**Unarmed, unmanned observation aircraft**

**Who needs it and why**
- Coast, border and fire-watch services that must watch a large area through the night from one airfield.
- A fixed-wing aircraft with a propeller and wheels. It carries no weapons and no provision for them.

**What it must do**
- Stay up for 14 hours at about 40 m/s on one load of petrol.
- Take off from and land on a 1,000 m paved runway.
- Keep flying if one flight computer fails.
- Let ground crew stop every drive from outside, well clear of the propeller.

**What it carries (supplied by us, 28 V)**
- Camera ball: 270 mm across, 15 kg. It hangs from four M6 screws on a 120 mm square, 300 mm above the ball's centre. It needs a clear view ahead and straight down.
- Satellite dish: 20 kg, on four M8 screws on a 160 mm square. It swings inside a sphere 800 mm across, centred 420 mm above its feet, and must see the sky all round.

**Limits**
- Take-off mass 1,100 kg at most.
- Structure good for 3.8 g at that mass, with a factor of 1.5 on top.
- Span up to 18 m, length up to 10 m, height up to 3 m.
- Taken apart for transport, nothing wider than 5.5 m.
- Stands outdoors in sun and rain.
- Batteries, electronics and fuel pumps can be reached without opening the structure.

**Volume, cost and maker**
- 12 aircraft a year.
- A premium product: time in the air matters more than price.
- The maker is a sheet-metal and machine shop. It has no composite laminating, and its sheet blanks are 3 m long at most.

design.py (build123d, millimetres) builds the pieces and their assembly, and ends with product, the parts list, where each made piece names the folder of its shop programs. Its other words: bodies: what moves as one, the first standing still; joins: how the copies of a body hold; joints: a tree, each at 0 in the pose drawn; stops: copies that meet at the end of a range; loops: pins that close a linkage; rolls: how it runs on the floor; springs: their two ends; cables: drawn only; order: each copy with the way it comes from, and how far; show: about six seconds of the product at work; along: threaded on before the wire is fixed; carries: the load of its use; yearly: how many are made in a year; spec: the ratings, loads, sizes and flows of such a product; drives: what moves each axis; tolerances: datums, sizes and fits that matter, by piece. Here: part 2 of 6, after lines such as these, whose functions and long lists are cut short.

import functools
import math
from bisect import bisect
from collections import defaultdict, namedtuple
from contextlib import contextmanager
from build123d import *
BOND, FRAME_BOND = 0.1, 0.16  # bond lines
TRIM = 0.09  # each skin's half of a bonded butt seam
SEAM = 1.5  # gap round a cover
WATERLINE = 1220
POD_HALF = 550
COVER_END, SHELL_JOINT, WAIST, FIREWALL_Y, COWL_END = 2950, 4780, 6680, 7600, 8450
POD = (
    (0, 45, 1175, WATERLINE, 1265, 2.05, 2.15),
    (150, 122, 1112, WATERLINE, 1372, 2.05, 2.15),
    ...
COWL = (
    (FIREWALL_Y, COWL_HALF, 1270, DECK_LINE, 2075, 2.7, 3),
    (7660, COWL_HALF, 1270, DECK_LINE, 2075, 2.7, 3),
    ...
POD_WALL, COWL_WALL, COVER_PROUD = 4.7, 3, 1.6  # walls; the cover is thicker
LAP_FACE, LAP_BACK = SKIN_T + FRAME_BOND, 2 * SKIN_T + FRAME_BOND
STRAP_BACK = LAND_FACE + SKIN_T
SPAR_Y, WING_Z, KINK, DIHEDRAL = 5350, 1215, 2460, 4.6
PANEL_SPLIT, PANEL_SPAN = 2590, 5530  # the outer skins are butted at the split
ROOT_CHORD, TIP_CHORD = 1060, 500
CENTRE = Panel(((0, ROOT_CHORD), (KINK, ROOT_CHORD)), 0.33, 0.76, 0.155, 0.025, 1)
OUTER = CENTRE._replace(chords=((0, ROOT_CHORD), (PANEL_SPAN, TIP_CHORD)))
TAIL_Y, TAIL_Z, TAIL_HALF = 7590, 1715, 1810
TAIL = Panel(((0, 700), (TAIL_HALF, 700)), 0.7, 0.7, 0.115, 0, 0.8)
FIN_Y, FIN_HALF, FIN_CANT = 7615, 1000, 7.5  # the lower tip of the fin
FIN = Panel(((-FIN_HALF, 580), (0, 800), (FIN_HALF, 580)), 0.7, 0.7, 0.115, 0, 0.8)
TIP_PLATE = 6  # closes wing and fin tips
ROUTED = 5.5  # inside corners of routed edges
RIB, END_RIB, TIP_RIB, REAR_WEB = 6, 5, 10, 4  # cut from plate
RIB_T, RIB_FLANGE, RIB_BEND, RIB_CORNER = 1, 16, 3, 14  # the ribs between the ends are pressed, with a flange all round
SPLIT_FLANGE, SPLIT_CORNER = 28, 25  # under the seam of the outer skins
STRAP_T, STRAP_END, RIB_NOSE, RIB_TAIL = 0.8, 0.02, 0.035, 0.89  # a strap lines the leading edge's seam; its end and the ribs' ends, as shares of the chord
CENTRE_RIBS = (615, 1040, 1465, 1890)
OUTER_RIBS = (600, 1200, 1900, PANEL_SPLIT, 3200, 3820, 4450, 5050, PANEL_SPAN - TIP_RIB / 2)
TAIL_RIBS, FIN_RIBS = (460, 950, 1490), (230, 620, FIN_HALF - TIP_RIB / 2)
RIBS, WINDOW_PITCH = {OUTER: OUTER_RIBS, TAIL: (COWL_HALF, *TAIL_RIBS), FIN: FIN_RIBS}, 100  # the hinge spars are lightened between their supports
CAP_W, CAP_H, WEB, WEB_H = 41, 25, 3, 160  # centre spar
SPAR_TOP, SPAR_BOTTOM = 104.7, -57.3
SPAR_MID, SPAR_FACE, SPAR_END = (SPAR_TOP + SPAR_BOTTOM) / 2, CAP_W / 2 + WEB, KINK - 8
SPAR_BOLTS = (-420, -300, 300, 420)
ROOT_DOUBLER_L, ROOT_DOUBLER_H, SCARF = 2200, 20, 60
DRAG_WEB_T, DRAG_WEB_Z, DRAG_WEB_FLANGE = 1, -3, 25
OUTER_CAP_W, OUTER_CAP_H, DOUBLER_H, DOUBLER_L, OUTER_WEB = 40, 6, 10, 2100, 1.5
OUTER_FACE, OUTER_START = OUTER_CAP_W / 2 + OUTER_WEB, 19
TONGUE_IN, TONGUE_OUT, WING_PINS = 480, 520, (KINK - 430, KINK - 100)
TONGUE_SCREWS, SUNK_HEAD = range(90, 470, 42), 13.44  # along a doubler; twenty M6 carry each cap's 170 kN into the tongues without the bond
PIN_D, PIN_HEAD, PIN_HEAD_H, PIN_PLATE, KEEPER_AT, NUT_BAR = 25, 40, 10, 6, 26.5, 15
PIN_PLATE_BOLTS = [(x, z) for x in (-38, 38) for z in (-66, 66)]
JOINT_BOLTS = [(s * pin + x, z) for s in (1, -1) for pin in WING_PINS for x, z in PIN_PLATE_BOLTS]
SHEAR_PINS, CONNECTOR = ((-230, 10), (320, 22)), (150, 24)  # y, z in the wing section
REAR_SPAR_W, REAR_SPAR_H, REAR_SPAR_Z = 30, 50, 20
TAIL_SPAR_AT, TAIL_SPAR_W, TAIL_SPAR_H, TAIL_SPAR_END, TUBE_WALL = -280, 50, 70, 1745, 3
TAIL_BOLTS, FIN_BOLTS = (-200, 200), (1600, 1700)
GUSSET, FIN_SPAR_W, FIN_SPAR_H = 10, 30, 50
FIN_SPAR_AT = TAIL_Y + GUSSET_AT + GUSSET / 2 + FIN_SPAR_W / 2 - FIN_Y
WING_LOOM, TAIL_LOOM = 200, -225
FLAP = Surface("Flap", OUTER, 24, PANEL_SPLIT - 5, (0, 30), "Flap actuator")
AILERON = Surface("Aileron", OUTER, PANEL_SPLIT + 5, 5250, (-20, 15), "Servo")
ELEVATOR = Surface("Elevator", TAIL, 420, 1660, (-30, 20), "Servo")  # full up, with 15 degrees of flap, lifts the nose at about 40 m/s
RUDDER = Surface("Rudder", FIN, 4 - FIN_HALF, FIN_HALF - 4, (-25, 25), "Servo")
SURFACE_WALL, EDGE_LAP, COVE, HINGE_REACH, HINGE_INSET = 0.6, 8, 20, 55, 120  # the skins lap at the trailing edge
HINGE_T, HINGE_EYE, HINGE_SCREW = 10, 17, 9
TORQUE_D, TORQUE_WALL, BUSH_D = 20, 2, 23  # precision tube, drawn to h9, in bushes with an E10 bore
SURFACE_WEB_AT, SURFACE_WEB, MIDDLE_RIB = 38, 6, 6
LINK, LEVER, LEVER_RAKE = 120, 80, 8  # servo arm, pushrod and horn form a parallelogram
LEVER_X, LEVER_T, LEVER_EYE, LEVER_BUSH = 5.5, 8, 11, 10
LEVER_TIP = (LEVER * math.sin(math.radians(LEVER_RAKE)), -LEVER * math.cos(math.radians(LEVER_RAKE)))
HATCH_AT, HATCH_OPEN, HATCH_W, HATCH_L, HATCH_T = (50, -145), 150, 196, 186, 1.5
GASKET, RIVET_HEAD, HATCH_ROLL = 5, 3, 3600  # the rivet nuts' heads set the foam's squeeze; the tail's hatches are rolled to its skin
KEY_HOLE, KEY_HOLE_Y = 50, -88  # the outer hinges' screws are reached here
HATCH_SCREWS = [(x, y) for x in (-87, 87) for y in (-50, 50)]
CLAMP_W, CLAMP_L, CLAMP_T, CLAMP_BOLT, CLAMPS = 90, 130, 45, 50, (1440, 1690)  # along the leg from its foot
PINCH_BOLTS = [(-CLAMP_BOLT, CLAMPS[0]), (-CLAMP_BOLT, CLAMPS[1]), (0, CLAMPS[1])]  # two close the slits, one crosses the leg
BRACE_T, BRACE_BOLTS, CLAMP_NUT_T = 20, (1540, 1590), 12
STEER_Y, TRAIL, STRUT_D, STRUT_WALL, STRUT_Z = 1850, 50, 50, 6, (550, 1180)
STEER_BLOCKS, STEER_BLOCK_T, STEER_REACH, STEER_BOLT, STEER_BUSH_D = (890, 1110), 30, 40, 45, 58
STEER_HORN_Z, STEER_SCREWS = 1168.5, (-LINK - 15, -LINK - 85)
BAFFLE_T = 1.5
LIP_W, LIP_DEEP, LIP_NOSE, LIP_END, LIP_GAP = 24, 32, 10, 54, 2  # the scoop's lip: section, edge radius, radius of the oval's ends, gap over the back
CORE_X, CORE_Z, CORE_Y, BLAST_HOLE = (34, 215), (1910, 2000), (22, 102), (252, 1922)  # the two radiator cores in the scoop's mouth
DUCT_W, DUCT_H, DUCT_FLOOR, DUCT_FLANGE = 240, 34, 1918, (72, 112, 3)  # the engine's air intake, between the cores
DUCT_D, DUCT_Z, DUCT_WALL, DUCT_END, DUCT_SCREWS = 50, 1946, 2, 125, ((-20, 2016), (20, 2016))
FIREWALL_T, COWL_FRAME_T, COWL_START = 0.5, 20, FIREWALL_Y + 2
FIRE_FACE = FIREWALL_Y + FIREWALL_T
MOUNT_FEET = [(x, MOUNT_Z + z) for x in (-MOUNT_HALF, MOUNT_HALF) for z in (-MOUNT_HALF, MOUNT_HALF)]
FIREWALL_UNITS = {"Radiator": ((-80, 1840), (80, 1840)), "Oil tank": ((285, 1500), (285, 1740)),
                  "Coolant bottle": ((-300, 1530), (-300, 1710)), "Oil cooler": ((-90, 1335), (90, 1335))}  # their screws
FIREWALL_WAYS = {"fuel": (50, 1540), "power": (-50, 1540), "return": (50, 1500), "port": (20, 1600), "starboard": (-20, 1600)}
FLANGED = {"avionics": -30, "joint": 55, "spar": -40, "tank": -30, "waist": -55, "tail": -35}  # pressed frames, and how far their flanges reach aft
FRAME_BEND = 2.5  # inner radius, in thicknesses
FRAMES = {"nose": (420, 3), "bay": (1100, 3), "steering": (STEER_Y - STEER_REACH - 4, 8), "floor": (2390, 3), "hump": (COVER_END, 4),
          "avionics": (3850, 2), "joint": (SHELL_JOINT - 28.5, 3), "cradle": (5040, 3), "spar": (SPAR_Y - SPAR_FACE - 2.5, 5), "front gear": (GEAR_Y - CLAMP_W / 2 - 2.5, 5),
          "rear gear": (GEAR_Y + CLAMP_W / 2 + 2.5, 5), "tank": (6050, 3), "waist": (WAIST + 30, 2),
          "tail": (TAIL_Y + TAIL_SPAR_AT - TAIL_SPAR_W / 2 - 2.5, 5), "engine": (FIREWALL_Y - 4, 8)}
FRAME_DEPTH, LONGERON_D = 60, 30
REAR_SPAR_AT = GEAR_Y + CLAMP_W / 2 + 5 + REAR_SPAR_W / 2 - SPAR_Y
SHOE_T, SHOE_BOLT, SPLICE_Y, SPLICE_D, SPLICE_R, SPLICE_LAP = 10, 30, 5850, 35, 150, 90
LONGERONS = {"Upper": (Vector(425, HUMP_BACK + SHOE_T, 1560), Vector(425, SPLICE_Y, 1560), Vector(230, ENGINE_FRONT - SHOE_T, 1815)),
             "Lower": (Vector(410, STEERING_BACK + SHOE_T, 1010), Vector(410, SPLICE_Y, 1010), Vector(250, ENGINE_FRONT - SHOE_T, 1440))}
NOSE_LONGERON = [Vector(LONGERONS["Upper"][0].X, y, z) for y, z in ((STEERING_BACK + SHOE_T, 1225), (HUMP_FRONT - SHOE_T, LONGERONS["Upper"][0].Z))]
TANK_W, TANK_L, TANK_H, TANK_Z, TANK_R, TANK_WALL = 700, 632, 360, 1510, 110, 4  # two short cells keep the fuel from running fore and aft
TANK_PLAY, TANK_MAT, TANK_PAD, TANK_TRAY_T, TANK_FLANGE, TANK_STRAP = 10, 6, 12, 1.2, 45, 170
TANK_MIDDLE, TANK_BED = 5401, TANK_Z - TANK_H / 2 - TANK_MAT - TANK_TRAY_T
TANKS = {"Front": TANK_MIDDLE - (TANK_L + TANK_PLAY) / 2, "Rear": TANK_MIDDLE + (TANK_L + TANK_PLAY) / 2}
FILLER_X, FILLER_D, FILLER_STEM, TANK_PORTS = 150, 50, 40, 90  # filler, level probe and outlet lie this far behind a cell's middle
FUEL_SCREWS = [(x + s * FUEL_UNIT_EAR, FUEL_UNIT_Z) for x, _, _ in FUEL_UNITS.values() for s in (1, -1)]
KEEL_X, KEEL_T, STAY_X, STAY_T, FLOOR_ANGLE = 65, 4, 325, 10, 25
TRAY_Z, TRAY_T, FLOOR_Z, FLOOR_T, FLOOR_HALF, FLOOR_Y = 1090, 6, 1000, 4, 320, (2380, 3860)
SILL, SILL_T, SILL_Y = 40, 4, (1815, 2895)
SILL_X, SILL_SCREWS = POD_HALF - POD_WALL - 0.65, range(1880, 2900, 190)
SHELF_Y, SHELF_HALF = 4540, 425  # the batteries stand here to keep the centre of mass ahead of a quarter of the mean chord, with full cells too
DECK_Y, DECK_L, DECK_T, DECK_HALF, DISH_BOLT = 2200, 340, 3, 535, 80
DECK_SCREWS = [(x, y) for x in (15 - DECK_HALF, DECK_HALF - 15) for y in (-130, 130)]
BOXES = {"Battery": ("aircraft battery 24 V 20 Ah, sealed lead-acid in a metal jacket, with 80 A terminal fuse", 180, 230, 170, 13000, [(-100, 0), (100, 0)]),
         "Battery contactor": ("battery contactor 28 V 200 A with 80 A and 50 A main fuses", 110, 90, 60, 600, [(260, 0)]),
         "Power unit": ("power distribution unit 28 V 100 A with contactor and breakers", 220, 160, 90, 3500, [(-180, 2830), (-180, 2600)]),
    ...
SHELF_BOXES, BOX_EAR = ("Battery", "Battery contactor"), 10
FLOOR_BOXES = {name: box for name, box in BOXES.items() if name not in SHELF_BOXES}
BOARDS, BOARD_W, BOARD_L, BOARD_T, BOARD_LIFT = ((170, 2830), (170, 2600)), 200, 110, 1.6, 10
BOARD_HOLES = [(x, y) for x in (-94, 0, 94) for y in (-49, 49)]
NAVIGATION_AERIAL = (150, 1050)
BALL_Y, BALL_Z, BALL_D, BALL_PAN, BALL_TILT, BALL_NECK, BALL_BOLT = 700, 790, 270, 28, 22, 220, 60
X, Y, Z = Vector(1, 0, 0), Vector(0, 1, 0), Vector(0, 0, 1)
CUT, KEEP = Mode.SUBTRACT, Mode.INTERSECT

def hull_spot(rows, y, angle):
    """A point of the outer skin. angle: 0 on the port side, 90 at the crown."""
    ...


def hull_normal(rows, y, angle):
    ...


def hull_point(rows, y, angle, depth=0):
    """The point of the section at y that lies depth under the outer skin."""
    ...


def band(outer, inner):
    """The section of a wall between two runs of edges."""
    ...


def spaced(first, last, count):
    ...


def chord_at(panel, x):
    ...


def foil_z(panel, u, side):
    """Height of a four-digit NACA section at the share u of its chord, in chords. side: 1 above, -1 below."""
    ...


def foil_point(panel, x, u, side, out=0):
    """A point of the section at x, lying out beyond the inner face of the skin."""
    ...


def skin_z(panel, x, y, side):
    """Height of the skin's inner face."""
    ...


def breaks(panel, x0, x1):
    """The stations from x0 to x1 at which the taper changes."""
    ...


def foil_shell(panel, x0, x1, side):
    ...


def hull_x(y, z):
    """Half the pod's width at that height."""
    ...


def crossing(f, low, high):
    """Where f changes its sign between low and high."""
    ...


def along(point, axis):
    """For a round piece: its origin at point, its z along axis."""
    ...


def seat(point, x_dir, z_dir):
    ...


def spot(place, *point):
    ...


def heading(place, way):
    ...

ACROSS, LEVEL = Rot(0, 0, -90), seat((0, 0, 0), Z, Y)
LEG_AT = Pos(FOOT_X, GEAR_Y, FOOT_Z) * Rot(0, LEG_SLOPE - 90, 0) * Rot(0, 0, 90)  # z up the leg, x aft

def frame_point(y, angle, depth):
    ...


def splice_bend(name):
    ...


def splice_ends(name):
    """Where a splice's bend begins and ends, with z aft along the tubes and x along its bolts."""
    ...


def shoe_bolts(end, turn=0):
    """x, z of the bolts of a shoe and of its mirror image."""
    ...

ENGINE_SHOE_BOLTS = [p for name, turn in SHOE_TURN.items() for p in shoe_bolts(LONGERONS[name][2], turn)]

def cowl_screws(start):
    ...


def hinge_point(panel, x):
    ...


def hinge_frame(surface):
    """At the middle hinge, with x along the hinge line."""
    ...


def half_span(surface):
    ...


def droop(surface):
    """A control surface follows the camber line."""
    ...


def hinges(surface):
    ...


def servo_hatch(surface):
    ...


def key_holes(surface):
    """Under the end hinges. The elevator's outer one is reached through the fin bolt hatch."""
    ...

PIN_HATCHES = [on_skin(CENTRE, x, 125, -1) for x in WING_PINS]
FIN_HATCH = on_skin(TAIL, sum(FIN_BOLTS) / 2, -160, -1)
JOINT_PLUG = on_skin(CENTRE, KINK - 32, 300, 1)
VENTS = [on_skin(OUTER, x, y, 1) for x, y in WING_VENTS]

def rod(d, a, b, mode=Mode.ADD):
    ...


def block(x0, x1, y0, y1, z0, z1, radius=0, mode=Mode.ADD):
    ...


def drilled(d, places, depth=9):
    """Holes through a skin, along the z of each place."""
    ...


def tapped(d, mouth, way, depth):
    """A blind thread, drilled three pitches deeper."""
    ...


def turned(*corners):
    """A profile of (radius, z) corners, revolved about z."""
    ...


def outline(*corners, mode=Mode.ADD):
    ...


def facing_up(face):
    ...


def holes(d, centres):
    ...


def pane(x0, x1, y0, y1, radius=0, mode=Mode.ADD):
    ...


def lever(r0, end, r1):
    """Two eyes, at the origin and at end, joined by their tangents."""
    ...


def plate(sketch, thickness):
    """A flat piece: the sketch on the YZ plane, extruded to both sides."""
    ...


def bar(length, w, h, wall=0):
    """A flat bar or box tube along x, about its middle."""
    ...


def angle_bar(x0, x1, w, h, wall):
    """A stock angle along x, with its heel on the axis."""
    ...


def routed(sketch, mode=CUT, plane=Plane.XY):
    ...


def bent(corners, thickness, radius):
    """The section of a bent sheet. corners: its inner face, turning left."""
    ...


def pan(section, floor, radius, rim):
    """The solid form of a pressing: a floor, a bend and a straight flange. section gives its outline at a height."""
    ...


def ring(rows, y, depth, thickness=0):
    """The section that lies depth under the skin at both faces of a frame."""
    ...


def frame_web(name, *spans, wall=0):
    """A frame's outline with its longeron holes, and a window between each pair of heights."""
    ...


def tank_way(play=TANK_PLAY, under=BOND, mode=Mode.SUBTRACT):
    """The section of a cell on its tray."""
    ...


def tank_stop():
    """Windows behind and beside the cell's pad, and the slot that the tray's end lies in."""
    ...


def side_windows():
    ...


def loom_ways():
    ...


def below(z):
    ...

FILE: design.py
def make_steering_frame():
    top = NOSE_LONGERON[0]
    with BuildSketch() as frame:
        frame_web("steering")
        below(WATERLINE - 5)
        for s in (1, -1):
            pane(100 * s, 350 * s, 970, 1115, 45, CUT)
            pane((top.X - 50) * s, (top.X + 50) * s, top.Z - 50, top.Z + 30, 20)
        holes(8.5, shoe_bolts(top) + shoe_bolts(LONGERONS["Lower"][0]))
        holes(9, [(s * STEER_BOLT, z + STEER_BLOCK_T / 2) for s in (1, -1) for z in STEER_BLOCKS])
        holes(5, [(-y, STEER_HORN_Z - LEVER_X - 12) for y in STEER_SCREWS])
    return plate(frame, FRAMES["steering"][1])


def between(front, back):
    """From the back of one frame to the front of another."""
    return FRAMES[front][0] + FRAMES[front][1] / 2, FRAMES[back][0] - FRAMES[back][1] / 2


def make_keel_plate():
    """Two of these take the nose wheel's drag from the steering frame to the bay frame."""
    front, back = between("bay", "steering")
    with BuildSketch() as keel:
        outline((front, 925), (back, 880), (back, 1200), (front + 40, TRAY_Z - 2), (front, TRAY_Z - 2))
        for y, z, d in ((1220, 1010, 110), (1400, 1020, 150), (1630, 1030, 190)):
            holes(d, [(y, z)])
    return plate(keel, KEEL_T)


def make_tail_stay():
    """Two of these hold the tailplane's main and hinge spars close to the skin, and take its twist to the engine frame."""
    front, back = between("tail", "engine")
    with BuildSketch() as stay:
        pane(front, back, TAIL_Z - 65, TAIL_Z + 65)
        pane(front, front + TAIL_SPAR_W + BOND, TAIL_Z - TAIL_SPAR_H / 2 - BOND, TAIL_Z + TAIL_SPAR_H / 2 + BOND, mode=CUT)
        holes(20, [(TAIL_Y + TAIL_LOOM, TAIL_Z)])
        pane(front + 120, TAIL_WEB_Y + REAR_WEB / 2 + BOND, TAIL_Z - TAIL_WEB_H / 2, TAIL_Z + TAIL_WEB_H / 2, mode=CUT)
    return plate(stay, STAY_T)


def make_floor_frame():
    with BuildSketch() as frame:
        frame_web("floor", (FLOOR_Z, 2100), (0, FLOOR_Z - 40))
        below(WATERLINE - SILL / 2)
    return plate(frame, FRAMES["floor"][1])


def make_avionics_frame():
    with BuildSketch() as frame:
        frame_web("avionics", (FLOOR_Z, 2100), (0, FLOOR_Z - 40))
    return flanged("avionics", frame)


def frame_pan(name, inset, past=0):
    """The solid form of a flanged frame, inset under its outside. The flange follows the skin wherever that opens toward its rim."""
    (y, thickness), flange, way = FRAMES[name], abs(FLANGED[name]), math.copysign(1, FLANGED[name])
    face, radius = y - way * thickness / 2, (FRAME_BEND + 1) * thickness

    def point(angle, high):
        foot, rim = (frame_point(face + way * h, angle, LAP_FACE) for h in (0, flange))
        normal = hull_normal(POD, face, angle)
        out = Vector(normal.X, 0, normal.Z).normalized()
        flare = math.atan(max((rim - foot).dot(out), 0) / flange)
        reach = (high - flange) * math.tan(flare) - inset / math.cos(flare)
        if high < radius - (radius - inset) * math.sin(flare):
            reach = (radius - flange) * math.tan(flare) - radius / math.cos(flare) + math.sqrt(abs((radius - inset) ** 2 - (radius - high) ** 2))
        return Vector(rim.X, face + way * high, rim.Z) + out * reach

    def section(high):
        points = [point(3 * k + 0.001, high) for k in range(120)] * 2
        return Wire([Edge.make_spline(points[k:k + 31], parameters=list(range(31))) for k in range(0, 120, 30)])
    return pan(section, inset, radius, flange + past)


def flanged(name, web):
    """A pressed frame, pierced with the openings of the sketch."""
    y, thickness = FRAMES[name]
    with BuildPart() as frame:
        add(frame_pan(name, 0))
        add(frame_pan(name, thickness, 1), mode=CUT)
        extrude([Plane.XZ.offset(-y) * Face(wire) for wire in web.face().inner_wires()], thickness, both=True, mode=CUT)
    return frame.part


def make_joint_frame():
    with BuildSketch() as frame:
        frame_web("joint", (0, TANK_BED - 45))
        tank_stop()
    return flanged("joint", frame)


def make_waist_frame():
    with BuildSketch() as frame:
        frame_web("waist", (0, 2100))
    return flanged("waist", frame)


def make_hump_frame():
    end = LONGERONS["Upper"][0]
    with BuildSketch() as frame:
        frame_web("hump", (FLOOR_Z, 2100), (0, FLOOR_Z - 40), wall=STRAP_BACK)
        for s in (1, -1):
            pane((end.X - 50) * s, (end.X + 50) * s, end.Z - 35, end.Z + 35, 20)
        holes(8.5, shoe_bolts(end))
    return plate(frame, FRAMES["hump"][1])


def make_cradle_frame():
    with BuildSketch() as frame:
        frame_web("cradle", (0, TANK_BED - 60))
        tank_way()
        side_windows()
        below(TANK_Z + 100)
    return plate(frame, FRAMES["cradle"][1])


def on_legs(spots):
    """x, z of places across and along both main legs."""
    return [(s * p.X, p.Z) for p in (spot(LEG_AT, 0, *place) for place in spots) for s in (1, -1)]


def make_spar_frame():
    with BuildSketch() as frame:
        frame_web("spar", (1035, 1150))
        pane(-110, 110, 915, 1000, 40, CUT)
        holes(12.5, on_legs((CLAMP_BOLT, at) for at in BRACE_BOLTS))
        tank_way()
        side_windows()
        holes(12.5, [(x, WING_Z + SPAR_MID) for x in SPAR_BOLTS])
    return flanged("spar", frame)


def make_gear_frame(name):
    with BuildSketch() as frame:
        frame_web(name)
        tank_way()
        side_windows()
        loom_ways()
        holes(12.5, on_legs(PINCH_BOLTS + [(CLAMP_BOLT, at) for at in CLAMPS]))
        pane(-130, 130, 915, 1000, 40, CUT)
        pane(-45, 45, 1100, 1195, 30, CUT)
        holes(110, [(300, 1150), (-300, 1150)])
    return plate(frame, FRAMES[name][1])


def make_tank_frame():
    with BuildSketch() as frame:
        frame_web("tank", (0, 1190))
        tank_stop()
        holes(9, FUEL_SCREWS)
        holes(36, on_legs(PINCH_BOLTS[:1]))  # the driver reaches the lower clamps here
    return flanged("tank", frame)


def make_tail_frame():
    with BuildSketch() as frame:
        frame_web("tail", (0, TAIL_Z - 50))
        holes(9, [(x, TAIL_Z) for x in TAIL_BOLTS])
        pane(-150, 150, TAIL_Z + 50, TAIL_Z + 115, 30, CUT)
    return flanged("tail", frame)


INLET_SCREWS = [(p.X, p.Z) for p in (hull_point(POD, FIREWALL_Y, angle, 15) for angle in (0, 70, 110, 180, 250, 290))]
LIP_SCREWS = [(p.X, p.Z) for p in (*(hull_point(COWL, FIREWALL_Y, angle, LIP_W / 2 + 1) for angle in (45, 72, 108, 135)),
                                   *(hull_point(POD, FIREWALL_Y, angle, -LIP_GAP - LIP_W / 2) for angle in (75, 105)))]


def make_engine_frame():
    with BuildSketch() as frame:
        frame_web("engine")
        pane(-130, 130, 1380, 1810, 40, CUT)
        pane(-255, 255, 1490, 1715, 40, CUT)
        holes(10.5, MOUNT_FEET)
        holes(8.5, ENGINE_SHOE_BOLTS)
        holes(5, INLET_SCREWS)
        holes(6, [p for pair in FIREWALL_UNITS.values() for p in pair])
    return plate(frame, FRAMES["engine"][1])


def make_firewall():
    with BuildSketch() as sheet:
        add(ring(POD, FIREWALL_Y, 1))
        holes(8.5, ENGINE_SHOE_BOLTS)
        holes(11, MOUNT_FEET)
        holes(5.5, INLET_SCREWS)
        holes(6.6, [p for pair in FIREWALL_UNITS.values() for p in pair])
        holes(22, FIREWALL_WAYS.values())
    return plate(sheet, FIREWALL_T)


def scoop_oval(inset):
    """The scoop's outline, inset from the outside of its lip: the cowl's arch, two round ends and the pod's back."""
    def across(rows, angle, depth):
        here, next_to = (hull_spot(rows, FIREWALL_Y, angle + step) for step in (0, 0.001))
        way = Vector(next_to.X - here.X, next_to.Z - here.Z).normalized()
        return Vector(here.X, here.Z) + Z.cross(way) * depth, way

    def under(angle):
        return crossing(lambda a: across(POD, a, -LIP_GAP - LIP_END)[0].X - across(COWL, angle, LIP_END)[0].X, 20, 90)
    top = crossing(lambda a: across(COWL, a, LIP_END)[0].Y - across(POD, under(a), -LIP_GAP - LIP_END)[0].Y, 25, 60)
    runs = [[across(rows, a, depth) for a in spaced(first, 180 - first, 21)] for rows, first, depth in ((COWL, top, inset), (POD, under(top), -LIP_GAP - inset))]
    arch, sill = (Edge.make_spline([p for p, _ in run], [run[0][1], run[-1][1]]) for run in runs)
    return facing_up(Face(Wire([arch, Edge.make_tangent_arc(arch @ 1, arch % 1, sill @ 1), sill, Edge.make_tangent_arc(arch @ 0, -(arch % 0), sill @ 0)])))


def make_inlet_lip():
    """The rounded rim of the cooling scoop. z points forward from the inlet frame."""
    with BuildPart() as lip:
        with BuildSketch():
            add(scoop_oval(0))
            add(scoop_oval(LIP_W), mode=CUT)
        extrude(amount=LIP_DEEP)
        fillet(lip.edges().group_by(Axis.Z)[-1], LIP_NOSE)
        drilled(5, [Pos(x, z) for x, z in LIP_SCREWS], 12)  # for heat-set inserts
    return lip.part


def make_inlet_frame():
    """The ring that carries both cowls and the scoop's lip."""
    with BuildSketch() as rim:
        add(ring(COWL, FIREWALL_Y, COWL_WALL + FRAME_BOND))
        add(ring(POD, FIREWALL_Y, 24), mode=CUT)
        add(scoop_oval(LIP_W), mode=CUT)
        holes(5.5, INLET_SCREWS + LIP_SCREWS)
    home = (Pos(0, FIRE_FACE + COWL_FRAME_T / 2, 0) * ACROSS).inverse()
    with BuildPart() as frame:
        add(plate(rim, COWL_FRAME_T))
        for place in cowl_screws(0) + cowl_screws(180):
            tapped(4, spot(home * place, 0, 0, -COWL_WALL), heading(home * place, -Z), 11)
    return frame.part


def make_scoop_baffle():
    """It closes the scoop round the radiator's cores and the induction duct, but for a blast hole to each bank of cylinders."""
    with BuildSketch() as baffle:
        add(scoop_oval(6))
        for s in (1, -1):
            pane(s * (CORE_X[0] + 4), s * (CORE_X[1] - 8), CORE_Z[0] + 4, CORE_Z[1] - 4, 12, CUT)
            holes(50, [(s * BLAST_HOLE[0], BLAST_HOLE[1])])
        holes(DUCT_D + 1, [(0, DUCT_Z)])
        holes(4.5, [*LIP_SCREWS, *DUCT_SCREWS])
    return plate(baffle, BAFFLE_T)


def make_induction_duct():
    """A flat funnel on the scoop's sill, which leads to the engine's air hose. z points forward from the firewall."""
    wide, high, thick = DUCT_FLANGE
    throat, mouth = thick - COWL_FRAME_T, LIP_DEEP - thick

    def passage(inset, mode):
        with BuildSketch(Plane.XY.offset(mouth)) as slot:
            pane(2 * inset - DUCT_W / 2, DUCT_W / 2 - 2 * inset, DUCT_FLOOR + inset, DUCT_FLOOR + DUCT_H - inset, 12 - inset)
        with BuildSketch(Plane.XY.offset(throat)) as neck:
            pane(2 * inset - DUCT_D / 2 - 5, DUCT_D / 2 + 5 - 2 * inset, DUCT_Z - DUCT_D / 2 - 2 + inset, DUCT_Z + DUCT_D / 2 + 2 - inset, 20 - inset)
        loft([slot.sketch.face(), neck.sketch.face()], ruled=True, mode=mode)
        extrude(slot.sketch, thick, mode=mode)
        rod(DUCT_D - 2 * inset, (0, DUCT_Z, throat), (0, DUCT_Z, -DUCT_END), mode)
    with BuildPart() as duct:
        with BuildSketch(Plane.XY.offset(-COWL_FRAME_T)):
            pane(-wide / 2, wide / 2, DUCT_FLOOR, DUCT_FLOOR + high, 8)
            holes(4.5, DUCT_SCREWS)
        extrude(amount=thick)
        passage(0, Mode.ADD)
        passage(DUCT_WALL, CUT)
    return duct.part


def make_tube(d, wall, length):
    with BuildPart() as tube:
        with BuildSketch():
            Circle(d / 2)
            Circle(d / 2 - wall, mode=CUT)
        extrude(amount=length)
    return tube.part


def splice_hole(z):
    rod(6.2, (-SPLICE_D, 0, z), (SPLICE_D, 0, z), CUT)


def make_front_longeron(name):
    """z = 0 where the splice's bend begins."""
    length = (splice_ends(name)[0].position - LONGERONS[name][0]).Y
    with BuildPart() as tube:
        add(Pos(0, 0, -length) * make_tube(LONGERON_D, 2, length - 5))
        splice_hole(-SPLICE_LAP * 2 / 3)
    return tube.part


def rear_length(name):
    return (LONGERONS[name][2] - splice_ends(name)[1].position).length


def make_rear_longeron(name):
    """z = 0 where the splice's bend ends."""
    with BuildPart() as tube:
        add(Pos(0, 0, 5) * make_tube(LONGERON_D, 2, rear_length(name) + 20))
        split(bisect_by=Plane(Pos(0, 0, rear_length(name)) * Rot(-splice_bend(name), 0, 0)), keep=Keep.BOTTOM)
        splice_hole(SPLICE_LAP * 2 / 3)
    return tube.part


def make_splice(name):
    """A bent sleeve, bonded and bolted over the ends of a front and a rear longeron."""
    first, last = splice_ends(name)
    out = first.inverse() * last
    with BuildSketch() as section:
        Circle(SPLICE_D / 2)
        Circle(LONGERON_D / 2 + BOND, mode=CUT)
    with BuildPart() as sleeve:
        extrude(section.sketch, -SPLICE_LAP)
        revolve(section.sketch, Axis((0, -SPLICE_R, 0), X), splice_bend(name))
        extrude(out * section.sketch, SPLICE_LAP)
        splice_hole(-SPLICE_LAP * 2 / 3)
        drilled(6.2, [out * along((0, 0, SPLICE_LAP * 2 / 3), X)], SPLICE_D)
    return sleeve.part


def make_raked_tube(d, a, b):
    with BuildPart() as tube:
        add(Pos(0, 0, -20) * make_tube(d, 2, (b - a).length + 40))
        for z, keep in ((0, Keep.TOP), ((b - a).length, Keep.BOTTOM)):
            split(bisect_by=Plane(Pos(0, 0, z) * Rot(-(b - a).get_angle(Y), 0, 0)), keep=keep)
    return tube.part


def make_longeron_shoe():
    with BuildSketch() as shoe:
        RectangleRounded(2 * SHOE_BOLT + 28, LONGERON_D + 14, 14)
        holes(8.5, [(-SHOE_BOLT, 0), (SHOE_BOLT, 0)])
    return plate(shoe, SHOE_T)


def make_sill():
    half = (SILL_Y[1] - SILL_Y[0]) / 2
    with BuildPart() as sill:
        angle_bar(-half, half, SILL, SILL, SILL_T)
        drilled(4, [along((y - sum(SILL_Y) / 2, 0, SILL / 2 + 11), Y) for y in SILL_SCREWS])
        drilled(4, [Pos(s * (DECK_Y + y - sum(SILL_Y) / 2), SILL_X - x) for x, y in DECK_SCREWS[2:] for s in (1, -1)])  # one piece serves both sides
    return sill.part


def square(half):
    return [(x, y) for x in (-half, half) for y in (-half, half)]


def make_camera_tray():
    front, back = FRAMES["nose"][0] - 10, FRAMES["bay"][0] + 10
    with BuildSketch() as tray:
        outline((-85, front), (85, front), (260, back), (-260, back))
        holes(6.6, [(x, BALL_Y + y) for x, y in square(BALL_BOLT)])
        holes(60, [(0, BALL_Y)])
        holes(180, [(0, 960)])
        holes(12.5, [NAVIGATION_AERIAL])
    return plate(tray, TRAY_T)


def box_screws(name):
    _, _, length, _, _, spots = BOXES[name]
    return [(x, y + s * (length / 2 + BOX_EAR)) for x, y in spots for s in (1, -1)]


def make_floor():
    with BuildSketch() as floor:
        pane(-FLOOR_HALF, FLOOR_HALF, *FLOOR_Y, 10)
        pane(-55, 55, FLOOR_Y[0] + 40, FLOOR_Y[0] + 320, 30, CUT)
        for name, (_, w, length, _, _, spots) in FLOOR_BOXES.items():
            holes(6.4, box_screws(name))  # clinch nuts
            for x, y in spots:
                pane(x - w / 2 + 15, x + w / 2 - 15, y - length / 2 + 15, y + length / 2 - 15, 15, CUT)
        with Locations(*BOARDS):
            RectangleRounded(BOARD_W - 30, BOARD_L - 30, 15, mode=CUT)
        holes(3, [(a + x, b + y) for a, b in BOARDS for x, y in BOARD_HOLES])
    return plate(floor, FLOOR_T)


def make_floor_angle():
    half = (FLOOR_Y[1] - FLOOR_Y[0]) / 2 - 10
    with BuildPart() as stiffener:
        angle_bar(-half, half, FLOOR_ANGLE, FLOOR_ANGLE, 3)
    return stiffener.part


DECK_SECTION = [(3 - DECK_L / 2, 50), (3 - DECK_L / 2, 3), (DECK_L / 2 - 3, 3), (DECK_L / 2 - 3, 50)]


def make_antenna_deck():
    with BuildPart() as deck:
        extrude(Plane.YZ * bent(DECK_SECTION, DECK_T, 4), DECK_HALF, both=True)
        drilled(9, [Pos(x, y) for x, y in square(DISH_BOLT)])
        drilled(4.5, [Pos(x, y) for x, y in DECK_SCREWS])
        drilled(220, [Pos(s * 360, 0) for s in (1, -1)])
    return deck.part


def make_battery_shelf():
    with BuildPart() as shelf:
        extrude(Plane.YZ * bent(DECK_SECTION, DECK_T, 4), SHELF_HALF, both=True)
        drilled(6.4, [Pos(x, y) for name in SHELF_BOXES for x, y in box_screws(name)])  # clinch nuts
        drilled(150, [Pos(x, y) for x, y in BOXES["Battery"][-1]] + [Pos(-300, 0)])
    return shelf.part


def tank_body(inset):
    with BuildPart() as body:
        block(inset - TANK_W / 2, TANK_W / 2 - inset, inset - TANK_L / 2, TANK_L / 2 - inset, inset - TANK_H / 2, TANK_H / 2 - inset, TANK_R - inset)
    return body.part


def make_fuel_tank():
    with BuildPart() as tank:
        add(tank_body(0))
        add(tank_body(TANK_WALL), mode=CUT)
        drilled(FILLER_STEM, [Pos(FILLER_X, TANK_PORTS, TANK_H / 2)])
        drilled(16, [Pos(0, TANK_PORTS, -TANK_H / 2), Pos(-FILLER_X, TANK_PORTS, TANK_H / 2)])
    return tank.part


def channel(width, height, thickness):
    """The inner face of a channel of that outer size, with its back on z = 0."""
    half = width / 2 - thickness
    return [(-half, height), (-half, thickness), (half, thickness), (half, height)]


TANK_TRAY_SECTION = channel(TANK_W, TANK_FLANGE, TANK_TRAY_T)


def make_tank_tray():
    """It carries the cells' floors from frame to frame. x points aft."""
    with BuildPart() as tray:
        extrude(Plane.YZ * bent(TANK_TRAY_SECTION, TANK_TRAY_T, 2), TANK_L + 30, both=True)
        drilled(50, [Pos(y + TANK_PORTS - TANK_MIDDLE, 0) for y in TANKS.values()])
    return tray.part


def make_tank_mat():
    with BuildSketch() as mat:
        RectangleRounded(TANK_W - 2 * TANK_R + 40, TANK_L - 2 * TANK_R + 40, 20)
        holes(50, [(0, TANK_PORTS)])
    return plate(mat, TANK_MAT)


def make_tank_pad():
    with BuildSketch() as pad:
        pane(70 - TANK_W / 2, TANK_W / 2 - 70, TANK_BED + TANK_TRAY_T, TANK_Z + 90, 20)
    return plate(pad, TANK_PAD)


def make_tank_strap():
    """It goes round a cell and the tray; its buckle is not drawn."""
    with BuildSketch() as loop:
        tank_way(1.6, 1.6, Mode.ADD)
        tank_way(BOND, BOND)
    return plate(loop, 25)


def make_junction_board():
    with BuildPart() as board:
        with BuildSketch():
            Rectangle(BOARD_W, BOARD_L)
            holes(3.2, BOARD_HOLES)
        extrude(amount=BOARD_T)
    return board.part


# ======== Skins of wing and tail ========

def edge_of(panel, x, side, reach):
    """In plan, the end of a skin that meets something: reach gives the x for a point of the skin's middle."""
    points = [foil_point(panel, x, (k / 16) ** 2, side, panel.wall / 2) for k in (0, *range(2, 17))]
    return [(reach(p), p.Y) for p in points]


def beyond(edge, far):
    """In plan, all that lies between a skin's curved end and x = far."""
    (x0, y0), (x1, y1) = edge[0], edge[-1]
    rest = Wire.make_polygon([edge[-1], (x1, y1 + 30), (far, y1 + 30), (far, y0 - 30), (x0, y0 - 30), edge[0]], close=False)
    add(facing_up(Face(Wire([Edge.make_spline(edge), *rest.edges()]))))


def plan(place):
    """A place as seen from above."""
    way = heading(place, X)
    return Pos(place.position.X, place.position.Y) * Rot(0, 0, math.degrees(math.atan2(way.Y, way.X)))


def cove(surface, side, past=600):
    """In plan, the room for a control surface, and under the wing the notch for its horn."""
    with BuildSketch() as room:
        pane(-half_span(surface) - 600, half_span(surface) + past, -COVE, 400, ROUTED)
        if side < 0:
            pane(LEVER_X - 4, LEVER_X + LEVER_T + 4, -46, 0, ROUTED)
    add(plan(hinge_frame(surface)) * room.sketch)


def trimmed_skin(panel, x0, x1, side, waste, hatches, plugs=(), vents=()):
    with BuildPart() as skin:
        add(foil_shell(panel, x0, x1, side))
        routed(waste)
        if side < 0:
            with BuildSketch() as openings:
                with Locations(*map(plan, hatches)):
                    RectangleRounded(HATCH_OPEN, HATCH_OPEN, 20)
            routed(openings)
            drilled(6, [hatch * Pos(x, y) for hatch in hatches for x, y in HATCH_SCREWS])
            for plug in plugs:
                drilled(KEY_HOLE, [plug])
        elif vents:
            drilled(12, vents)
    return skin.part


@functools.cache
def make_centre_skin(side):
    with BuildSketch() as waste:
        beyond(edge_of(CENTRE, 0, side, lambda p: hull_x(SPAR_Y + p.Y, WING_Z + p.Z) + 1), 0)
        pane(0, KINK + 10, (1 - CENTRE.datum) * ROOT_CHORD - 1, ROOT_CHORD)
    with BuildPart() as skin:
        add(trimmed_skin(CENTRE, 480, KINK - SEAM / 2, side, waste, PIN_HATCHES))
        if side > 0:
            drilled(25, [JOINT_PLUG])
    return skin.part


@functools.cache
def make_flap_bay_skin(side):
    with BuildSketch() as waste:
        beyond(edge_of(OUTER, 0, side, lambda p: p.Z * math.tan(math.radians(DIHEDRAL)) + 2 * SEAM), -100)
        cove(FLAP, side)
    return trimmed_skin(OUTER, -10, PANEL_SPLIT, side, waste, [servo_hatch(FLAP)], key_holes(FLAP), VENTS[:1])


@functools.cache
def make_aileron_bay_skin(side):
    edge = [(x, (1 - OUTER.datum) * chord_at(OUTER, x) - 1) for x in (AILERON.x1 - 100, PANEL_SPAN + 10)]
    with BuildSketch() as waste:
        cove(AILERON, side, past=6)
        outline(*edge, (edge[1][0], 600), (edge[0][0], 600))
    return trimmed_skin(OUTER, PANEL_SPLIT, PANEL_SPAN, side, waste, [servo_hatch(AILERON)], key_holes(AILERON), VENTS[1:])


@functools.cache
def make_tailplane_skin(side):
    def fin(p):
        inner = skin_z(FIN, 0, p.Y + TAIL_Y - FIN_Y, 1) + FIN.wall + SEAM
        return TAIL_HALF - inner / math.cos(math.radians(FIN_CANT)) - p.Z * math.tan(math.radians(FIN_CANT))
    with BuildSketch() as waste:
        beyond(edge_of(TAIL, 0, side, lambda p: hull_x(min(TAIL_Y + p.Y, FIREWALL_Y), TAIL_Z + p.Z)), 0)
        beyond(edge_of(TAIL, 0, side, fin), TAIL_HALF + 100)
        cove(ELEVATOR, side)
    return trimmed_skin(TAIL, 330, TAIL_HALF, side, waste, [servo_hatch(ELEVATOR), FIN_HATCH], key_holes(ELEVATOR))


@functools.cache
def make_fin_skin(side):
    """side: 1 is the inner skin, with the way for the gusset and the cable."""
    with BuildSketch() as waste:
        cove(RUDDER, side)
        if side > 0:
            pane(-TAIL_SPAR_H / 2 - 9, TAIL_SPAR_H / 2 + 9, FIN_SPAR_AT - 32, FIN_SPAR_AT + 60, ROUTED)
    return trimmed_skin(FIN, -FIN_HALF, FIN_HALF, side, waste, [servo_hatch(RUDDER)], key_holes(RUDDER))


def hatch_outline(slotted):
    with BuildSketch() as hatch:
        RectangleRounded(HATCH_W, HATCH_L, 25)
        holes(4.5, HATCH_SCREWS)
        if slotted:  # for the servo arm; the rubber boot that closes the slot is left out
            with Locations((LEVER_X + LEVER_T / 2 - HATCH_AT[0], -LINK - HATCH_AT[1] + 5)):
                SlotOverall(102, LEVER_T + 5, rotation=90, mode=CUT)
    return hatch


def make_hatch(slotted):
    return plate(hatch_outline(slotted), HATCH_T)


def make_rolled_hatch(slotted):
    arcs = [[Edge.make_circle(HATCH_ROLL + out, Plane(origin=(0, HATCH_ROLL)), 268, 272)] for out in (HATCH_T, 0)]
    with BuildPart() as hatch:
        extrude(Plane.YZ * Face(band(*arcs)), HATCH_W, both=True)
        routed(hatch_outline(slotted), KEEP)
    return hatch.part


def make_hatch_gasket():
    with BuildSketch() as gasket:
        RectangleRounded(HATCH_W, HATCH_L, 25)
        RectangleRounded(HATCH_OPEN + 6, HATCH_OPEN + 6, 20, mode=CUT)
        holes(10, HATCH_SCREWS)
    return plate(gasket, GASKET)


# ======== Spars and ribs ========

def foil_face(panel, x, out, last=0.95):
    shares = [last * (k / 20) ** 2 for k in range(21)]
    points = [foil_point(panel, x, u, 1, out) for u in shares[:0:-1]] + [foil_point(panel, x, u, -1, out) for u in shares]
    curve = Edge.make_spline([(p.Y, p.Z) for p in points], parameters=list(range(41)))
    add(facing_up(Face(Wire([curve, Edge.make_line(curve @ 1, curve @ 0)]))))


def rib_web(panel, x, thickness, y0, y1, *spans):
    """A rib's outline between y0 and y1, with a lightening window over each span."""
    foil_face(panel, x + thickness / 2, -BOND)
    pane(y0, y1, -200, 200, mode=KEEP)
    for a, b in spans:
        corners = [(y, skin_z(panel, x, y, s) - s * 14) for y, s in ((a, -1), (b, -1), (b, 1), (a, 1))]
        with BuildSketch() as window:
            outline(*corners)
            fillet(window.vertices(), 9)
        add(window.sketch, mode=CUT)


def rear_web_at(panel, x):
    """y of the front face of the spar that carries the hinges."""
    return hinge_point(panel, x).Y - HINGE_REACH - REAR_WEB - BOND / 2

TAIL_WEB_Y, TAIL_WEB_H = TAIL_Y - HINGE_REACH - REAR_WEB / 2, 2 * skin_z(TAIL, 0, -HINGE_REACH, 1)


def share_y(panel, x, u):
    return (u - panel.datum) * chord_at(panel, x)


def rib_pair(nose, main, panel, x, spar, half):
    """The pressed ribs ahead of a spar and behind it."""
    return {nose: Rib(panel, x, share_y(panel, x, RIB_NOSE), spar - half - BOND / 2),
            main: Rib(panel, x, spar + half + BOND / 2, rear_web_at(panel, x + rib_flange(x)[0] / 2))}


def rib_flange(x):
    return (SPLIT_FLANGE, SPLIT_CORNER) if x == PANEL_SPLIT else (RIB_FLANGE, RIB_CORNER)


Rib = namedtuple("Rib", "panel x front back")
PRESSED_RIBS = {"Centre nose rib": Rib(CENTRE, 0, share_y(CENTRE, 0, RIB_NOSE), -SPAR_FACE - BOND / 2),
                "Centre main rib": Rib(CENTRE, 0, SPAR_FACE + BOND / 2, REAR_SPAR_AT - REAR_SPAR_W / 2 - BOND / 2),
                "Centre tail rib": Rib(CENTRE, 0, REAR_SPAR_AT + REAR_SPAR_W / 2 + BOND / 2, share_y(CENTRE, 0, RIB_TAIL)),
                **rib_pair("Tail nose rib", "Tail rib", TAIL, 0, TAIL_SPAR_AT, TAIL_SPAR_W / 2)}
for number, station in enumerate(OUTER_RIBS[:-1], 1):
    PRESSED_RIBS |= rib_pair(f"Nose rib {number}", f"Main rib {number}", OUTER, station, 0, OUTER_FACE)
for number, station in enumerate(FIN_RIBS[:-1], 1):
    PRESSED_RIBS |= rib_pair(f"Fin nose rib {number}", f"Fin rib {number}", FIN, station, FIN_SPAR_AT, FIN_SPAR_W / 2)


def rib_section(rib, x, inset):
    with BuildSketch() as web:
        foil_face(rib.panel, x, -BOND - inset)
        back = rear_web_at(OUTER, x) if rib.x == PANEL_SPLIT and rib.back > 0 else rib.back
        pane(rib.front + inset, back - inset, -200, 200, mode=KEEP)
        fillet(web.vertices(), rib_flange(rib.x)[1] - inset)
    return web.face()


def rib_pan(rib, inset=0, past=0):
    """The solid form of a pressed rib, inset under its outside. A square flange fits either wing; the wide one under the seam follows the starboard wing's taper."""
    half = rib_flange(rib.x)[0] / 2
    with BuildPart() as form:
        if rib.x == PANEL_SPLIT:
            loft([Plane.YZ.offset(x) * rib_section(rib, rib.x - x, inset) for x in (inset - half, half + past)], ruled=True)
        else:
            extrude(Plane.YZ.offset(inset - half) * rib_section(rib, rib.x + half, inset), 2 * half - inset + past, dir=X)
        fillet(form.edges().group_by(Axis.X)[0], RIB_BEND + RIB_T - inset)
    return form.part


def rib_holes(rib):
    """A row of round holes along a rib's middle line: y, z and diameter of each."""
    panel, x, front, back = rib

    def depth(y):
        return skin_z(panel, x, y, 1) - skin_z(panel, x, y, -1)
    count = math.ceil((back - front) / depth((front + back) / 2))
    pitch = (back - front - 16) / count
    return [(y, skin_z(panel, x, y, 0), 5 * math.floor(min(0.62 * depth(y), pitch - 14) / 5)) for y in (front + 8 + (k + 0.5) * pitch for k in range(count))]


def make_pressed_rib(name):
    rib = PRESSED_RIBS[name]
    with BuildPart() as pressing:
        add(rib_pan(rib))
        add(rib_pan(rib, RIB_T, 1), mode=CUT)
        for y, z, d in rib_holes(rib):
            drilled(d, [along((0, y, z), X)], SPLIT_FLANGE)
    return pressing.part


def make_centre_end_rib():
    with BuildSketch() as rib:
        rib_web(CENTRE, 0, END_RIB, -400, 800, (-190, -70), (45, 105), (195, 285), (440, 540))
        pane(-CAP_W / 2, CAP_W / 2, SPAR_BOTTOM + CAP_H, SPAR_TOP - CAP_H, mode=CUT)
        holes(10.2, SHEAR_PINS)
        holes(54, [CONNECTOR])
    return plate(rib, END_RIB)


def make_root_rib():
    x = OUTER_START - END_RIB / 2
    with BuildSketch() as rib:
        rib_web(OUTER, x, END_RIB, -400, rear_web_at(OUTER, x) + REAR_WEB, (-190, -70), (45, 115), (185, 285))
        pane(-CAP_W / 2, CAP_W / 2, SPAR_BOTTOM + CAP_H - 2, SPAR_TOP - CAP_H, mode=CUT)
        drop = x * math.tan(math.radians(DIHEDRAL))
        holes(16.8, [(y, z - drop) for y, z in SHEAR_PINS])
        holes(22.5, [CONNECTOR])
    return plate(rib, END_RIB)


def make_nose_rib(x):
    with BuildSketch() as rib:
        rib_web(OUTER, x, TIP_RIB, -400, -OUTER_FACE, (-0.23 * chord_at(OUTER, x), -42))
    return plate(rib, TIP_RIB)


def make_main_rib(x):
    back = rear_web_at(OUTER, x + TIP_RIB / 2)
    with BuildSketch() as rib:
        rib_web(OUTER, x, TIP_RIB, OUTER_FACE, back, (42, back - 20))
    return plate(rib, TIP_RIB)


def make_fin_rib(x):
    with BuildSketch() as rib:
        rib_web(FIN, x, TIP_RIB, -600, rear_web_at(FIN, x), (-225, -80))
        with Locations((FIN_SPAR_AT, 0)):
            Rectangle(FIN_SPAR_W + 2 * BOND, FIN_SPAR_H + 2 * BOND, mode=CUT)
    return plate(rib, TIP_RIB)


# Each strap's panel and ends
NOSE_STRAPS = {"centre": (CENTRE, POD_HALF + 20, SPAR_END - 5), "flap bay": (OUTER, OUTER_START + 5, PANEL_SPLIT - 1),
               "aileron bay": (OUTER, PANEL_SPLIT + 1, PANEL_SPAN - TIP_RIB - 5), "tailplane": (TAIL, TAIL_RIBS[0] - 30, TAIL_SPAR_END),
               "fin": (FIN, TIP_RIB + 5 - FIN_HALF, FIN_HALF - TIP_RIB - 5)}


def nose_curve(panel, x, out, last=STRAP_END):
    """The section round the leading edge, up to that share of the chord."""
    def run(side):
        end = crossing(lambda u: foil_point(panel, x, u, side, out).Y - share_y(panel, x, last), last / 2, 2 * last)
        return [foil_point(panel, x, end * (k / 8) ** 2, side, out) for k in range(9)]
    return Edge.make_spline(run(-1)[:0:-1] + run(1), parameters=list(range(17)))


def strap_middle(name):
    _, x0, x1 = NOSE_STRAPS[name]
    return Pos((x0 + x1) / 2, 0, 0)


def make_nose_strap(name):
    """Both skins are bonded onto it at the leading edge."""
    panel, x0, x1 = NOSE_STRAPS[name]
    sections = [band([nose_curve(panel, x, -BOND)], [nose_curve(panel, x, -BOND - STRAP_T)]) for x in breaks(panel, x0, x1)]
    with BuildPart() as strap:
        add(Solid.make_loft([strap_middle(name).inverse() * section for section in sections], ruled=True))
    return strap.part


def make_tip_plate(panel):
    with BuildSketch() as tip:
        foil_face(panel, panel.chords[-1][0], panel.wall, last=0.998)
    return plate(tip, TIP_PLATE)


def make_bar(length, w, h, wall=0):
    with BuildPart() as piece:
        bar(length, w, h, wall)
    return piece.part


def make_centre_web():
    with BuildPart() as web:
        bar(2 * SPAR_END, WEB, WEB_H)
        drilled(12.5, [along((x, 0, 0), Y) for x in SPAR_BOLTS])
        drilled(PIN_D, [along((s * x, 0, 0), Y) for x in WING_PINS for s in (1, -1)])
        drilled(8.2, [along((x, 0, z), Y) for x, z in JOINT_BOLTS])
    return web.part


CAP_AT = SPAR_TOP - SPAR_MID - CAP_H / 2


def make_centre_cap():
    with BuildPart() as cap:
        bar(2 * SPAR_END, CAP_W, CAP_H)
        drilled(8.2, [along((x, 0, z - CAP_AT), Y) for x, z in JOINT_BOLTS if z > 0], CAP_W)
    return cap.part


def make_root_doubler():
    """Bonded inside the box to a cap and both webs; its ends are scarfed."""
    half, high = ROOT_DOUBLER_L / 2, ROOT_DOUBLER_H / 2
    run = high * math.tan(math.radians(SCARF))
    with BuildPart() as doubler:
        with BuildSketch(Plane.XZ):
            outline((run - half, -high), (half - run, -high), (half + run, high), (-half - run, high))
        extrude(amount=CAP_W / 2, both=True)
    return doubler.part


DRAG_WEB_W = REAR_SPAR_AT - REAR_SPAR_W / 2 - SPAR_FACE
DRAG_WEB_SECTION = channel(DRAG_WEB_W - 2 * BOND, DRAG_WEB_FLANGE, DRAG_WEB_T)


def make_drag_web():
    """It ties the main spar to the rear spar, so that the two take the wing's fore-and-aft load as one beam."""
    with BuildPart() as web:
        extrude(Plane.YZ * bent(DRAG_WEB_SECTION, DRAG_WEB_T, 1.5), (CENTRE_RIBS[1] - CENTRE_RIBS[0] - RIB_FLANGE) / 2 - 1, both=True)
    return web.part


def make_pin_plate():
    """It takes a wing pin's load to both caps through four bolts."""
    with BuildSketch() as doubler:
        RectangleRounded(104, WEB_H - 2, 10)
        holes(PIN_D, [(0, 0)])
        holes(8.2, PIN_PLATE_BOLTS)
        holes(6, [(-KEEPER_AT, 0), (KEEPER_AT, 0)])
    return plate(doubler, PIN_PLATE)


def make_wing_pin():
    """It is pushed in by hand; its tapered nose draws the holes into line, and its head is tapped for a puller."""
    r, grip = PIN_D / 2 - 0.02, 2 * (SPAR_FACE + PIN_PLATE) + 2
    with BuildPart() as pin:
        turned((0, -grip - 15), (r - 4, -grip - 15), (r, -grip), (r, 0), (PIN_HEAD / 2, 0), (PIN_HEAD / 2, PIN_HEAD_H - 1), (PIN_HEAD / 2 - 1, PIN_HEAD_H), (0, PIN_HEAD_H))
        tapped(8, (0, 0, PIN_HEAD_H), -Z, 10)
    return pin.part


KEEPER_H = PIN_HEAD_H + 4.6


def make_pin_keeper():
    """Two of these lap over a wing pin's head."""
    with BuildPart() as keeper:
        turned((3.3, 0), (6, 0), (6, PIN_HEAD_H + 0.2), (13, PIN_HEAD_H + 0.2), (13, KEEPER_H - 0.5), (12.5, KEEPER_H), (3.3, KEEPER_H))
    return keeper.part


def cap_z(x, side):
    """Height of the outer face of an outer spar cap."""
    root, tip = (min(side * skin_z(OUTER, end, y, side) for y in (-OUTER_FACE, OUTER_FACE)) - BOND / 4 for end in (0, PANEL_SPAN))
    return side * (root + (tip - root) * x / PANEL_SPAN)


def on_cap(side, length, depth):
    """The middle of a bar that starts at the root rib and lies depth under the cap's face."""
    a, b = (Vector(x, 0, cap_z(x, side)) for x in (OUTER_START + 1, PANEL_SPAN))
    return seat(a, b - a, (b - a).cross(Y)) * Pos(length / 2, 0, -side * depth)


def tongue_screws(side, rows=(-OUTER_CAP_W / 4, OUTER_CAP_W / 4)):
    """Their heads lie flush in a doubler, under the cap."""
    return [on_cap(side, 0, OUTER_CAP_H) * Rot(90 - 90 * side, 0, 0) * Pos(x, y) for x in TONGUE_SCREWS for y in rows]


def make_spar_doubler():
    with BuildPart() as doubler:
        bar(DOUBLER_L, OUTER_CAP_W, DOUBLER_H)
        with Locations(*((x - DOUBLER_L / 2, s * OUTER_CAP_W / 4, DOUBLER_H / 2) for x in TONGUE_SCREWS for s in (1, -1))):
            CounterSinkHole(3.1, SUNK_HEAD / 2 + BOND, counter_sink_angle=90)
    return doubler.part


def make_outer_web(x0, x1):
    with BuildSketch() as web:
        outline(*((x, cap_z(x, s)) for x, s in ((x0, -1), (x1, -1), (x1, 1), (x0, 1))))
        for a, b in zip(OUTER_RIBS, OUTER_RIBS[1:]):
            for x in spaced(a + 70, b - 70, 5) if max(x0, OUTER_RIBS[1]) <= a < x1 else ():
                holes(round(0.6 * (cap_z(x, 1) - cap_z(x, -1))), [(x, (cap_z(x, 1) + cap_z(x, -1)) / 2)])
    return plate(web, OUTER_WEB)


def make_spar_tongue():
    """Two of these, bonded face to face, carry the outer spar into the centre box. x = 0 at the kink."""
    def outboard(x, z):
        p = spot(Rot(0, -DIHEDRAL, 0), x, 0, z)
        return p.X, p.Z

    def under_cap(x, side, inset=0):
        return outboard(x, cap_z(x, side) - side * (OUTER_CAP_H + DOUBLER_H + 0.1 + inset))
    top, bottom = SPAR_TOP - CAP_H - 0.4, SPAR_BOTTOM + CAP_H + 0.4
    with BuildSketch() as tongue:
        outline((-TONGUE_IN, bottom + 12), (40 - TONGUE_IN, bottom), (28, bottom), under_cap(60, -1), under_cap(TONGUE_OUT, -1), under_cap(TONGUE_OUT, -1, 15),
                outboard(220, SPAR_MID - 15), outboard(220, SPAR_MID + 15), under_cap(TONGUE_OUT, 1, 15), under_cap(TONGUE_OUT, 1), under_cap(60, 1),
                (20, top), (40 - TONGUE_IN, top), (-TONGUE_IN, top - 12))
        holes(PIN_D, [(x - KINK, SPAR_MID) for x in WING_PINS])
        holes(50, [(x, SPAR_MID) for x in (-350, -270, -190)])
    home = ACROSS.inverse() * Rot(0, -DIHEDRAL, 0)
    with BuildPart() as piece:
        add(plate(tongue, OUTER_CAP_W / 2))
        for screw in tongue_screws(1, [0]) + tongue_screws(-1, [0]):
            tapped(6, spot(home * screw, 0, 0, -DOUBLER_H), heading(home * screw, -Z), 12)
    return piece.part


def make_hinge_spar(surface, x0, x1):
    """The web ahead of a control surface, from x0 to x1 of its panel."""
    frame = hinge_frame(surface)

    def corner(x, side):
        at = crossing(lambda s: spot(frame, s, -HINGE_REACH, 0).X - x, -2000, 2000)
        p = spot(frame, at, -HINGE_REACH, 0)
        return at, skin_z(surface.panel, p.X, p.Y, side) - side * BOND - p.Z
    stations = breaks(surface.panel, x0, x1)
    with BuildSketch() as web:
        outline(*(corner(x, -1) for x in stations), *(corner(x, 1) for x in stations[::-1]))
        holes(5.5, [(x, s * HINGE_SCREW) for x in hinges(surface) for s in (1, -1)])
        for x in spaced(x0 + 60, x1 - 60, round((x1 - x0) / WINDOW_PITCH)):
            (at, low), (_, high) = corner(x, -1), corner(x, 1)
            if min(abs(at - hinge) for hinge in hinges(surface)) > 100 and min(abs(abs(x) - rib) for rib in RIBS[surface.panel]) > 40:
                with Locations((at, (low + high) / 2)):
                    SlotOverall(WINDOW_PITCH - 22, round(high - low) - 24, mode=CUT)
    return plate(web, REAR_WEB)


def make_shear_pin():
    with BuildPart() as pin:
        turned((0, -20), (4, -20), (5, -19), (5, 0), (11, 0), (11, 4), (8, 4), (8, 30), (5.5, 36), (0, 36))
        rod(4, (-9, 0, 10), (9, 0, 10), CUT)  # a tommy bar holds it while its nut is run on
    return pin.part


def make_tail_spar():
    with BuildPart() as spar:
        bar(2 * TAIL_SPAR_END, TAIL_SPAR_W, TAIL_SPAR_H, TUBE_WALL)
        drilled(9, [along((x, -TAIL_SPAR_W / 2, 0), Y) for x in TAIL_BOLTS])
        drilled(16, [along((x, TAIL_SPAR_W / 2, 0), Y) for x in TAIL_BOLTS])  # the screws and their key pass here
        drilled(9, [along((s * x, TAIL_SPAR_W / 2, 0), Y) for x in FIN_BOLTS for s in (1, -1)])
    return spar.part


def make_nut_bar():
    reach = (FIN_BOLTS[1] - FIN_BOLTS[0]) / 2
    with BuildSketch() as strip:
        RectangleRounded(2 * reach + 40, 40, 5)
        holes(8, [(-reach, 0), (reach, 0)])
    return plate(strip, NUT_BAR)


def make_fin_gusset():
    """A T: its head is bonded to the fin spar, its stem bolted to the tail spar. x = 0 in the fin."""
    with BuildSketch() as gusset:
        RectangleRounded(FIN_SPAR_H, 420, 10, rotation=FIN_CANT)
        pane(FIN_BOLTS[0] - 30 - TAIL_HALF, 0, -TAIL_SPAR_H / 2, TAIL_SPAR_H / 2, 10)
        holes(8.5, [(x - TAIL_HALF, 0) for x in FIN_BOLTS])
    return plate(gusset, GUSSET)


# ======== Control surfaces and their drives ========

def wedge(surface, x, inset=0):
    """Nose radius, flank angle and length behind the hinge of a control surface, inset under its outside."""
    panel = surface.panel
    chord = chord_at(panel, (surface.x0 + surface.x1) / 2 + x)
    radius = (foil_z(panel, panel.hinge, 1) - foil_z(panel, panel.hinge, 0)) * chord * 1.06
    length = (1 - panel.hinge) * chord - EDGE_LAP
    return radius - inset, math.asin(radius / length), length * (1 - inset / radius)


def wedge_edges(surface, x, inset):
    r, angle, length = wedge(surface, x, inset)
    shoulder = (x, r * math.sin(angle), r * math.cos(angle))
    lap = SURFACE_WALL - inset + TRIM
    edge = [(x, length - lap / math.tan(angle), lap), (x, wedge(surface, x)[2] + EDGE_LAP, lap)]
    return [Edge.make_three_point_arc((x, -r, TRIM), (x, 0, r), shoulder), *(Edge.make_line(a, b) for a, b in zip([shoulder, *edge], edge))]


@functools.cache
def make_surface_skin(surface):
    half = half_span(surface)
    with BuildSketch() as slots:
        for x in hinges(surface):
            wide = HINGE_T / 2 + 3 if x else LEVER_X + LEVER_T + 2
            pane(x - wide, x + wide, -80, 33, ROUTED)
    with BuildPart() as skin:
        add(Solid.make_loft([band(wedge_edges(surface, x, 0), wedge_edges(surface, x, SURFACE_WALL)) for x in breaks(surface.panel, -half, half)], ruled=True))
        routed(slots)
    return skin.part


def surface_ribs(surface):
    """Inner, middle and outer rib. The middle one and the horn rib locate the surface on its middle hinge."""
    return [RIB / 2 - half_span(surface), -LEVER_X - MIDDLE_RIB / 2, half_span(surface) - RIB / 2]


def surface_section(surface, x, notched):
    r, angle, length = wedge(surface, x, SURFACE_WALL + BOND)
    lever(r, (length - 2 / math.sin(angle), 0), 2)
    holes(TORQUE_D + 2 * BOND, [(0, 0)])
    if notched:
        pane(SURFACE_WEB_AT - BOND, SURFACE_WEB_AT + SURFACE_WEB + 3 * BOND, 0, r, mode=CUT)
    else:
        holes(round(0.5 * r), [(0.5 * length, 0)])


def make_surface_rib(surface, k):
    with BuildSketch() as rib:
        surface_section(surface, surface_ribs(surface)[k], k == 1)
    return plate(rib, MIDDLE_RIB if k == 1 else RIB)


def make_horn_rib(surface):
    """Horn and rib in one: the pushrod's moment goes straight into the web and both skins."""
    tip = tuple(spot(droop(surface).inverse(), 0, *LEVER_TIP))[1:]
    with BuildSketch() as rib:
        lever(17, tip, LEVER_EYE)
        surface_section(surface, LEVER_X + LEVER_T, True)
        holes(LEVER_BUSH, [tip])
    return plate(rib, LEVER_T)


def make_surface_web(surface):
    """The spar that joins a surface's two skins from end rib to end rib. It is halved over the two ribs in the middle."""
    def high(x):
        _, angle, length = wedge(surface, x, SURFACE_WALL + BOND)
        return (length - SURFACE_WEB_AT - SURFACE_WEB) * math.tan(angle)
    stations = breaks(surface.panel, RIB - half_span(surface), half_span(surface) - RIB)
    with BuildSketch() as web:
        outline(*((x, -high(x)) for x in stations), *((x, high(x)) for x in stations[::-1]))
        pane(LEVER_X - 3 * BOND, LEVER_X + LEVER_T + 3 * BOND, -80, BOND, mode=CUT)
        pane(-LEVER_X - MIDDLE_RIB - BOND, BOND - LEVER_X, -80, BOND, mode=CUT)
        count = round(half_span(surface) / WINDOW_PITCH)
        pitch = (half_span(surface) - 40) / count
        for x in (s * (25 + (k + 0.5) * pitch) for s in (1, -1) for k in range(count)):
            with Locations((x, 0)):
                SlotOverall(round(pitch) - 8, round(2 * high(x)) - 12, mode=CUT)
    return plate(web, SURFACE_WEB)


def make_hinge_bracket():
    with BuildSketch() as side:
        Circle(HINGE_EYE)
        pane(-HINGE_REACH, 0, -HINGE_EYE, HINGE_EYE)
        holes(BUSH_D, [(0, 0)])
    with BuildPart() as bracket:
        add(plate(side, HINGE_T))
        for s in (1, -1):
            tapped(5, (0, -HINGE_REACH, s * HINGE_SCREW), Y, 14)
    return bracket.part


def make_steering_horn():
    with BuildSketch() as horn:
        lever(31, LEVER_TIP, LEVER_EYE)
        holes(STRUT_D + 0.4, [(0, 0)])
        holes(LEVER_BUSH, [LEVER_TIP])
    return plate(horn, LEVER_T)
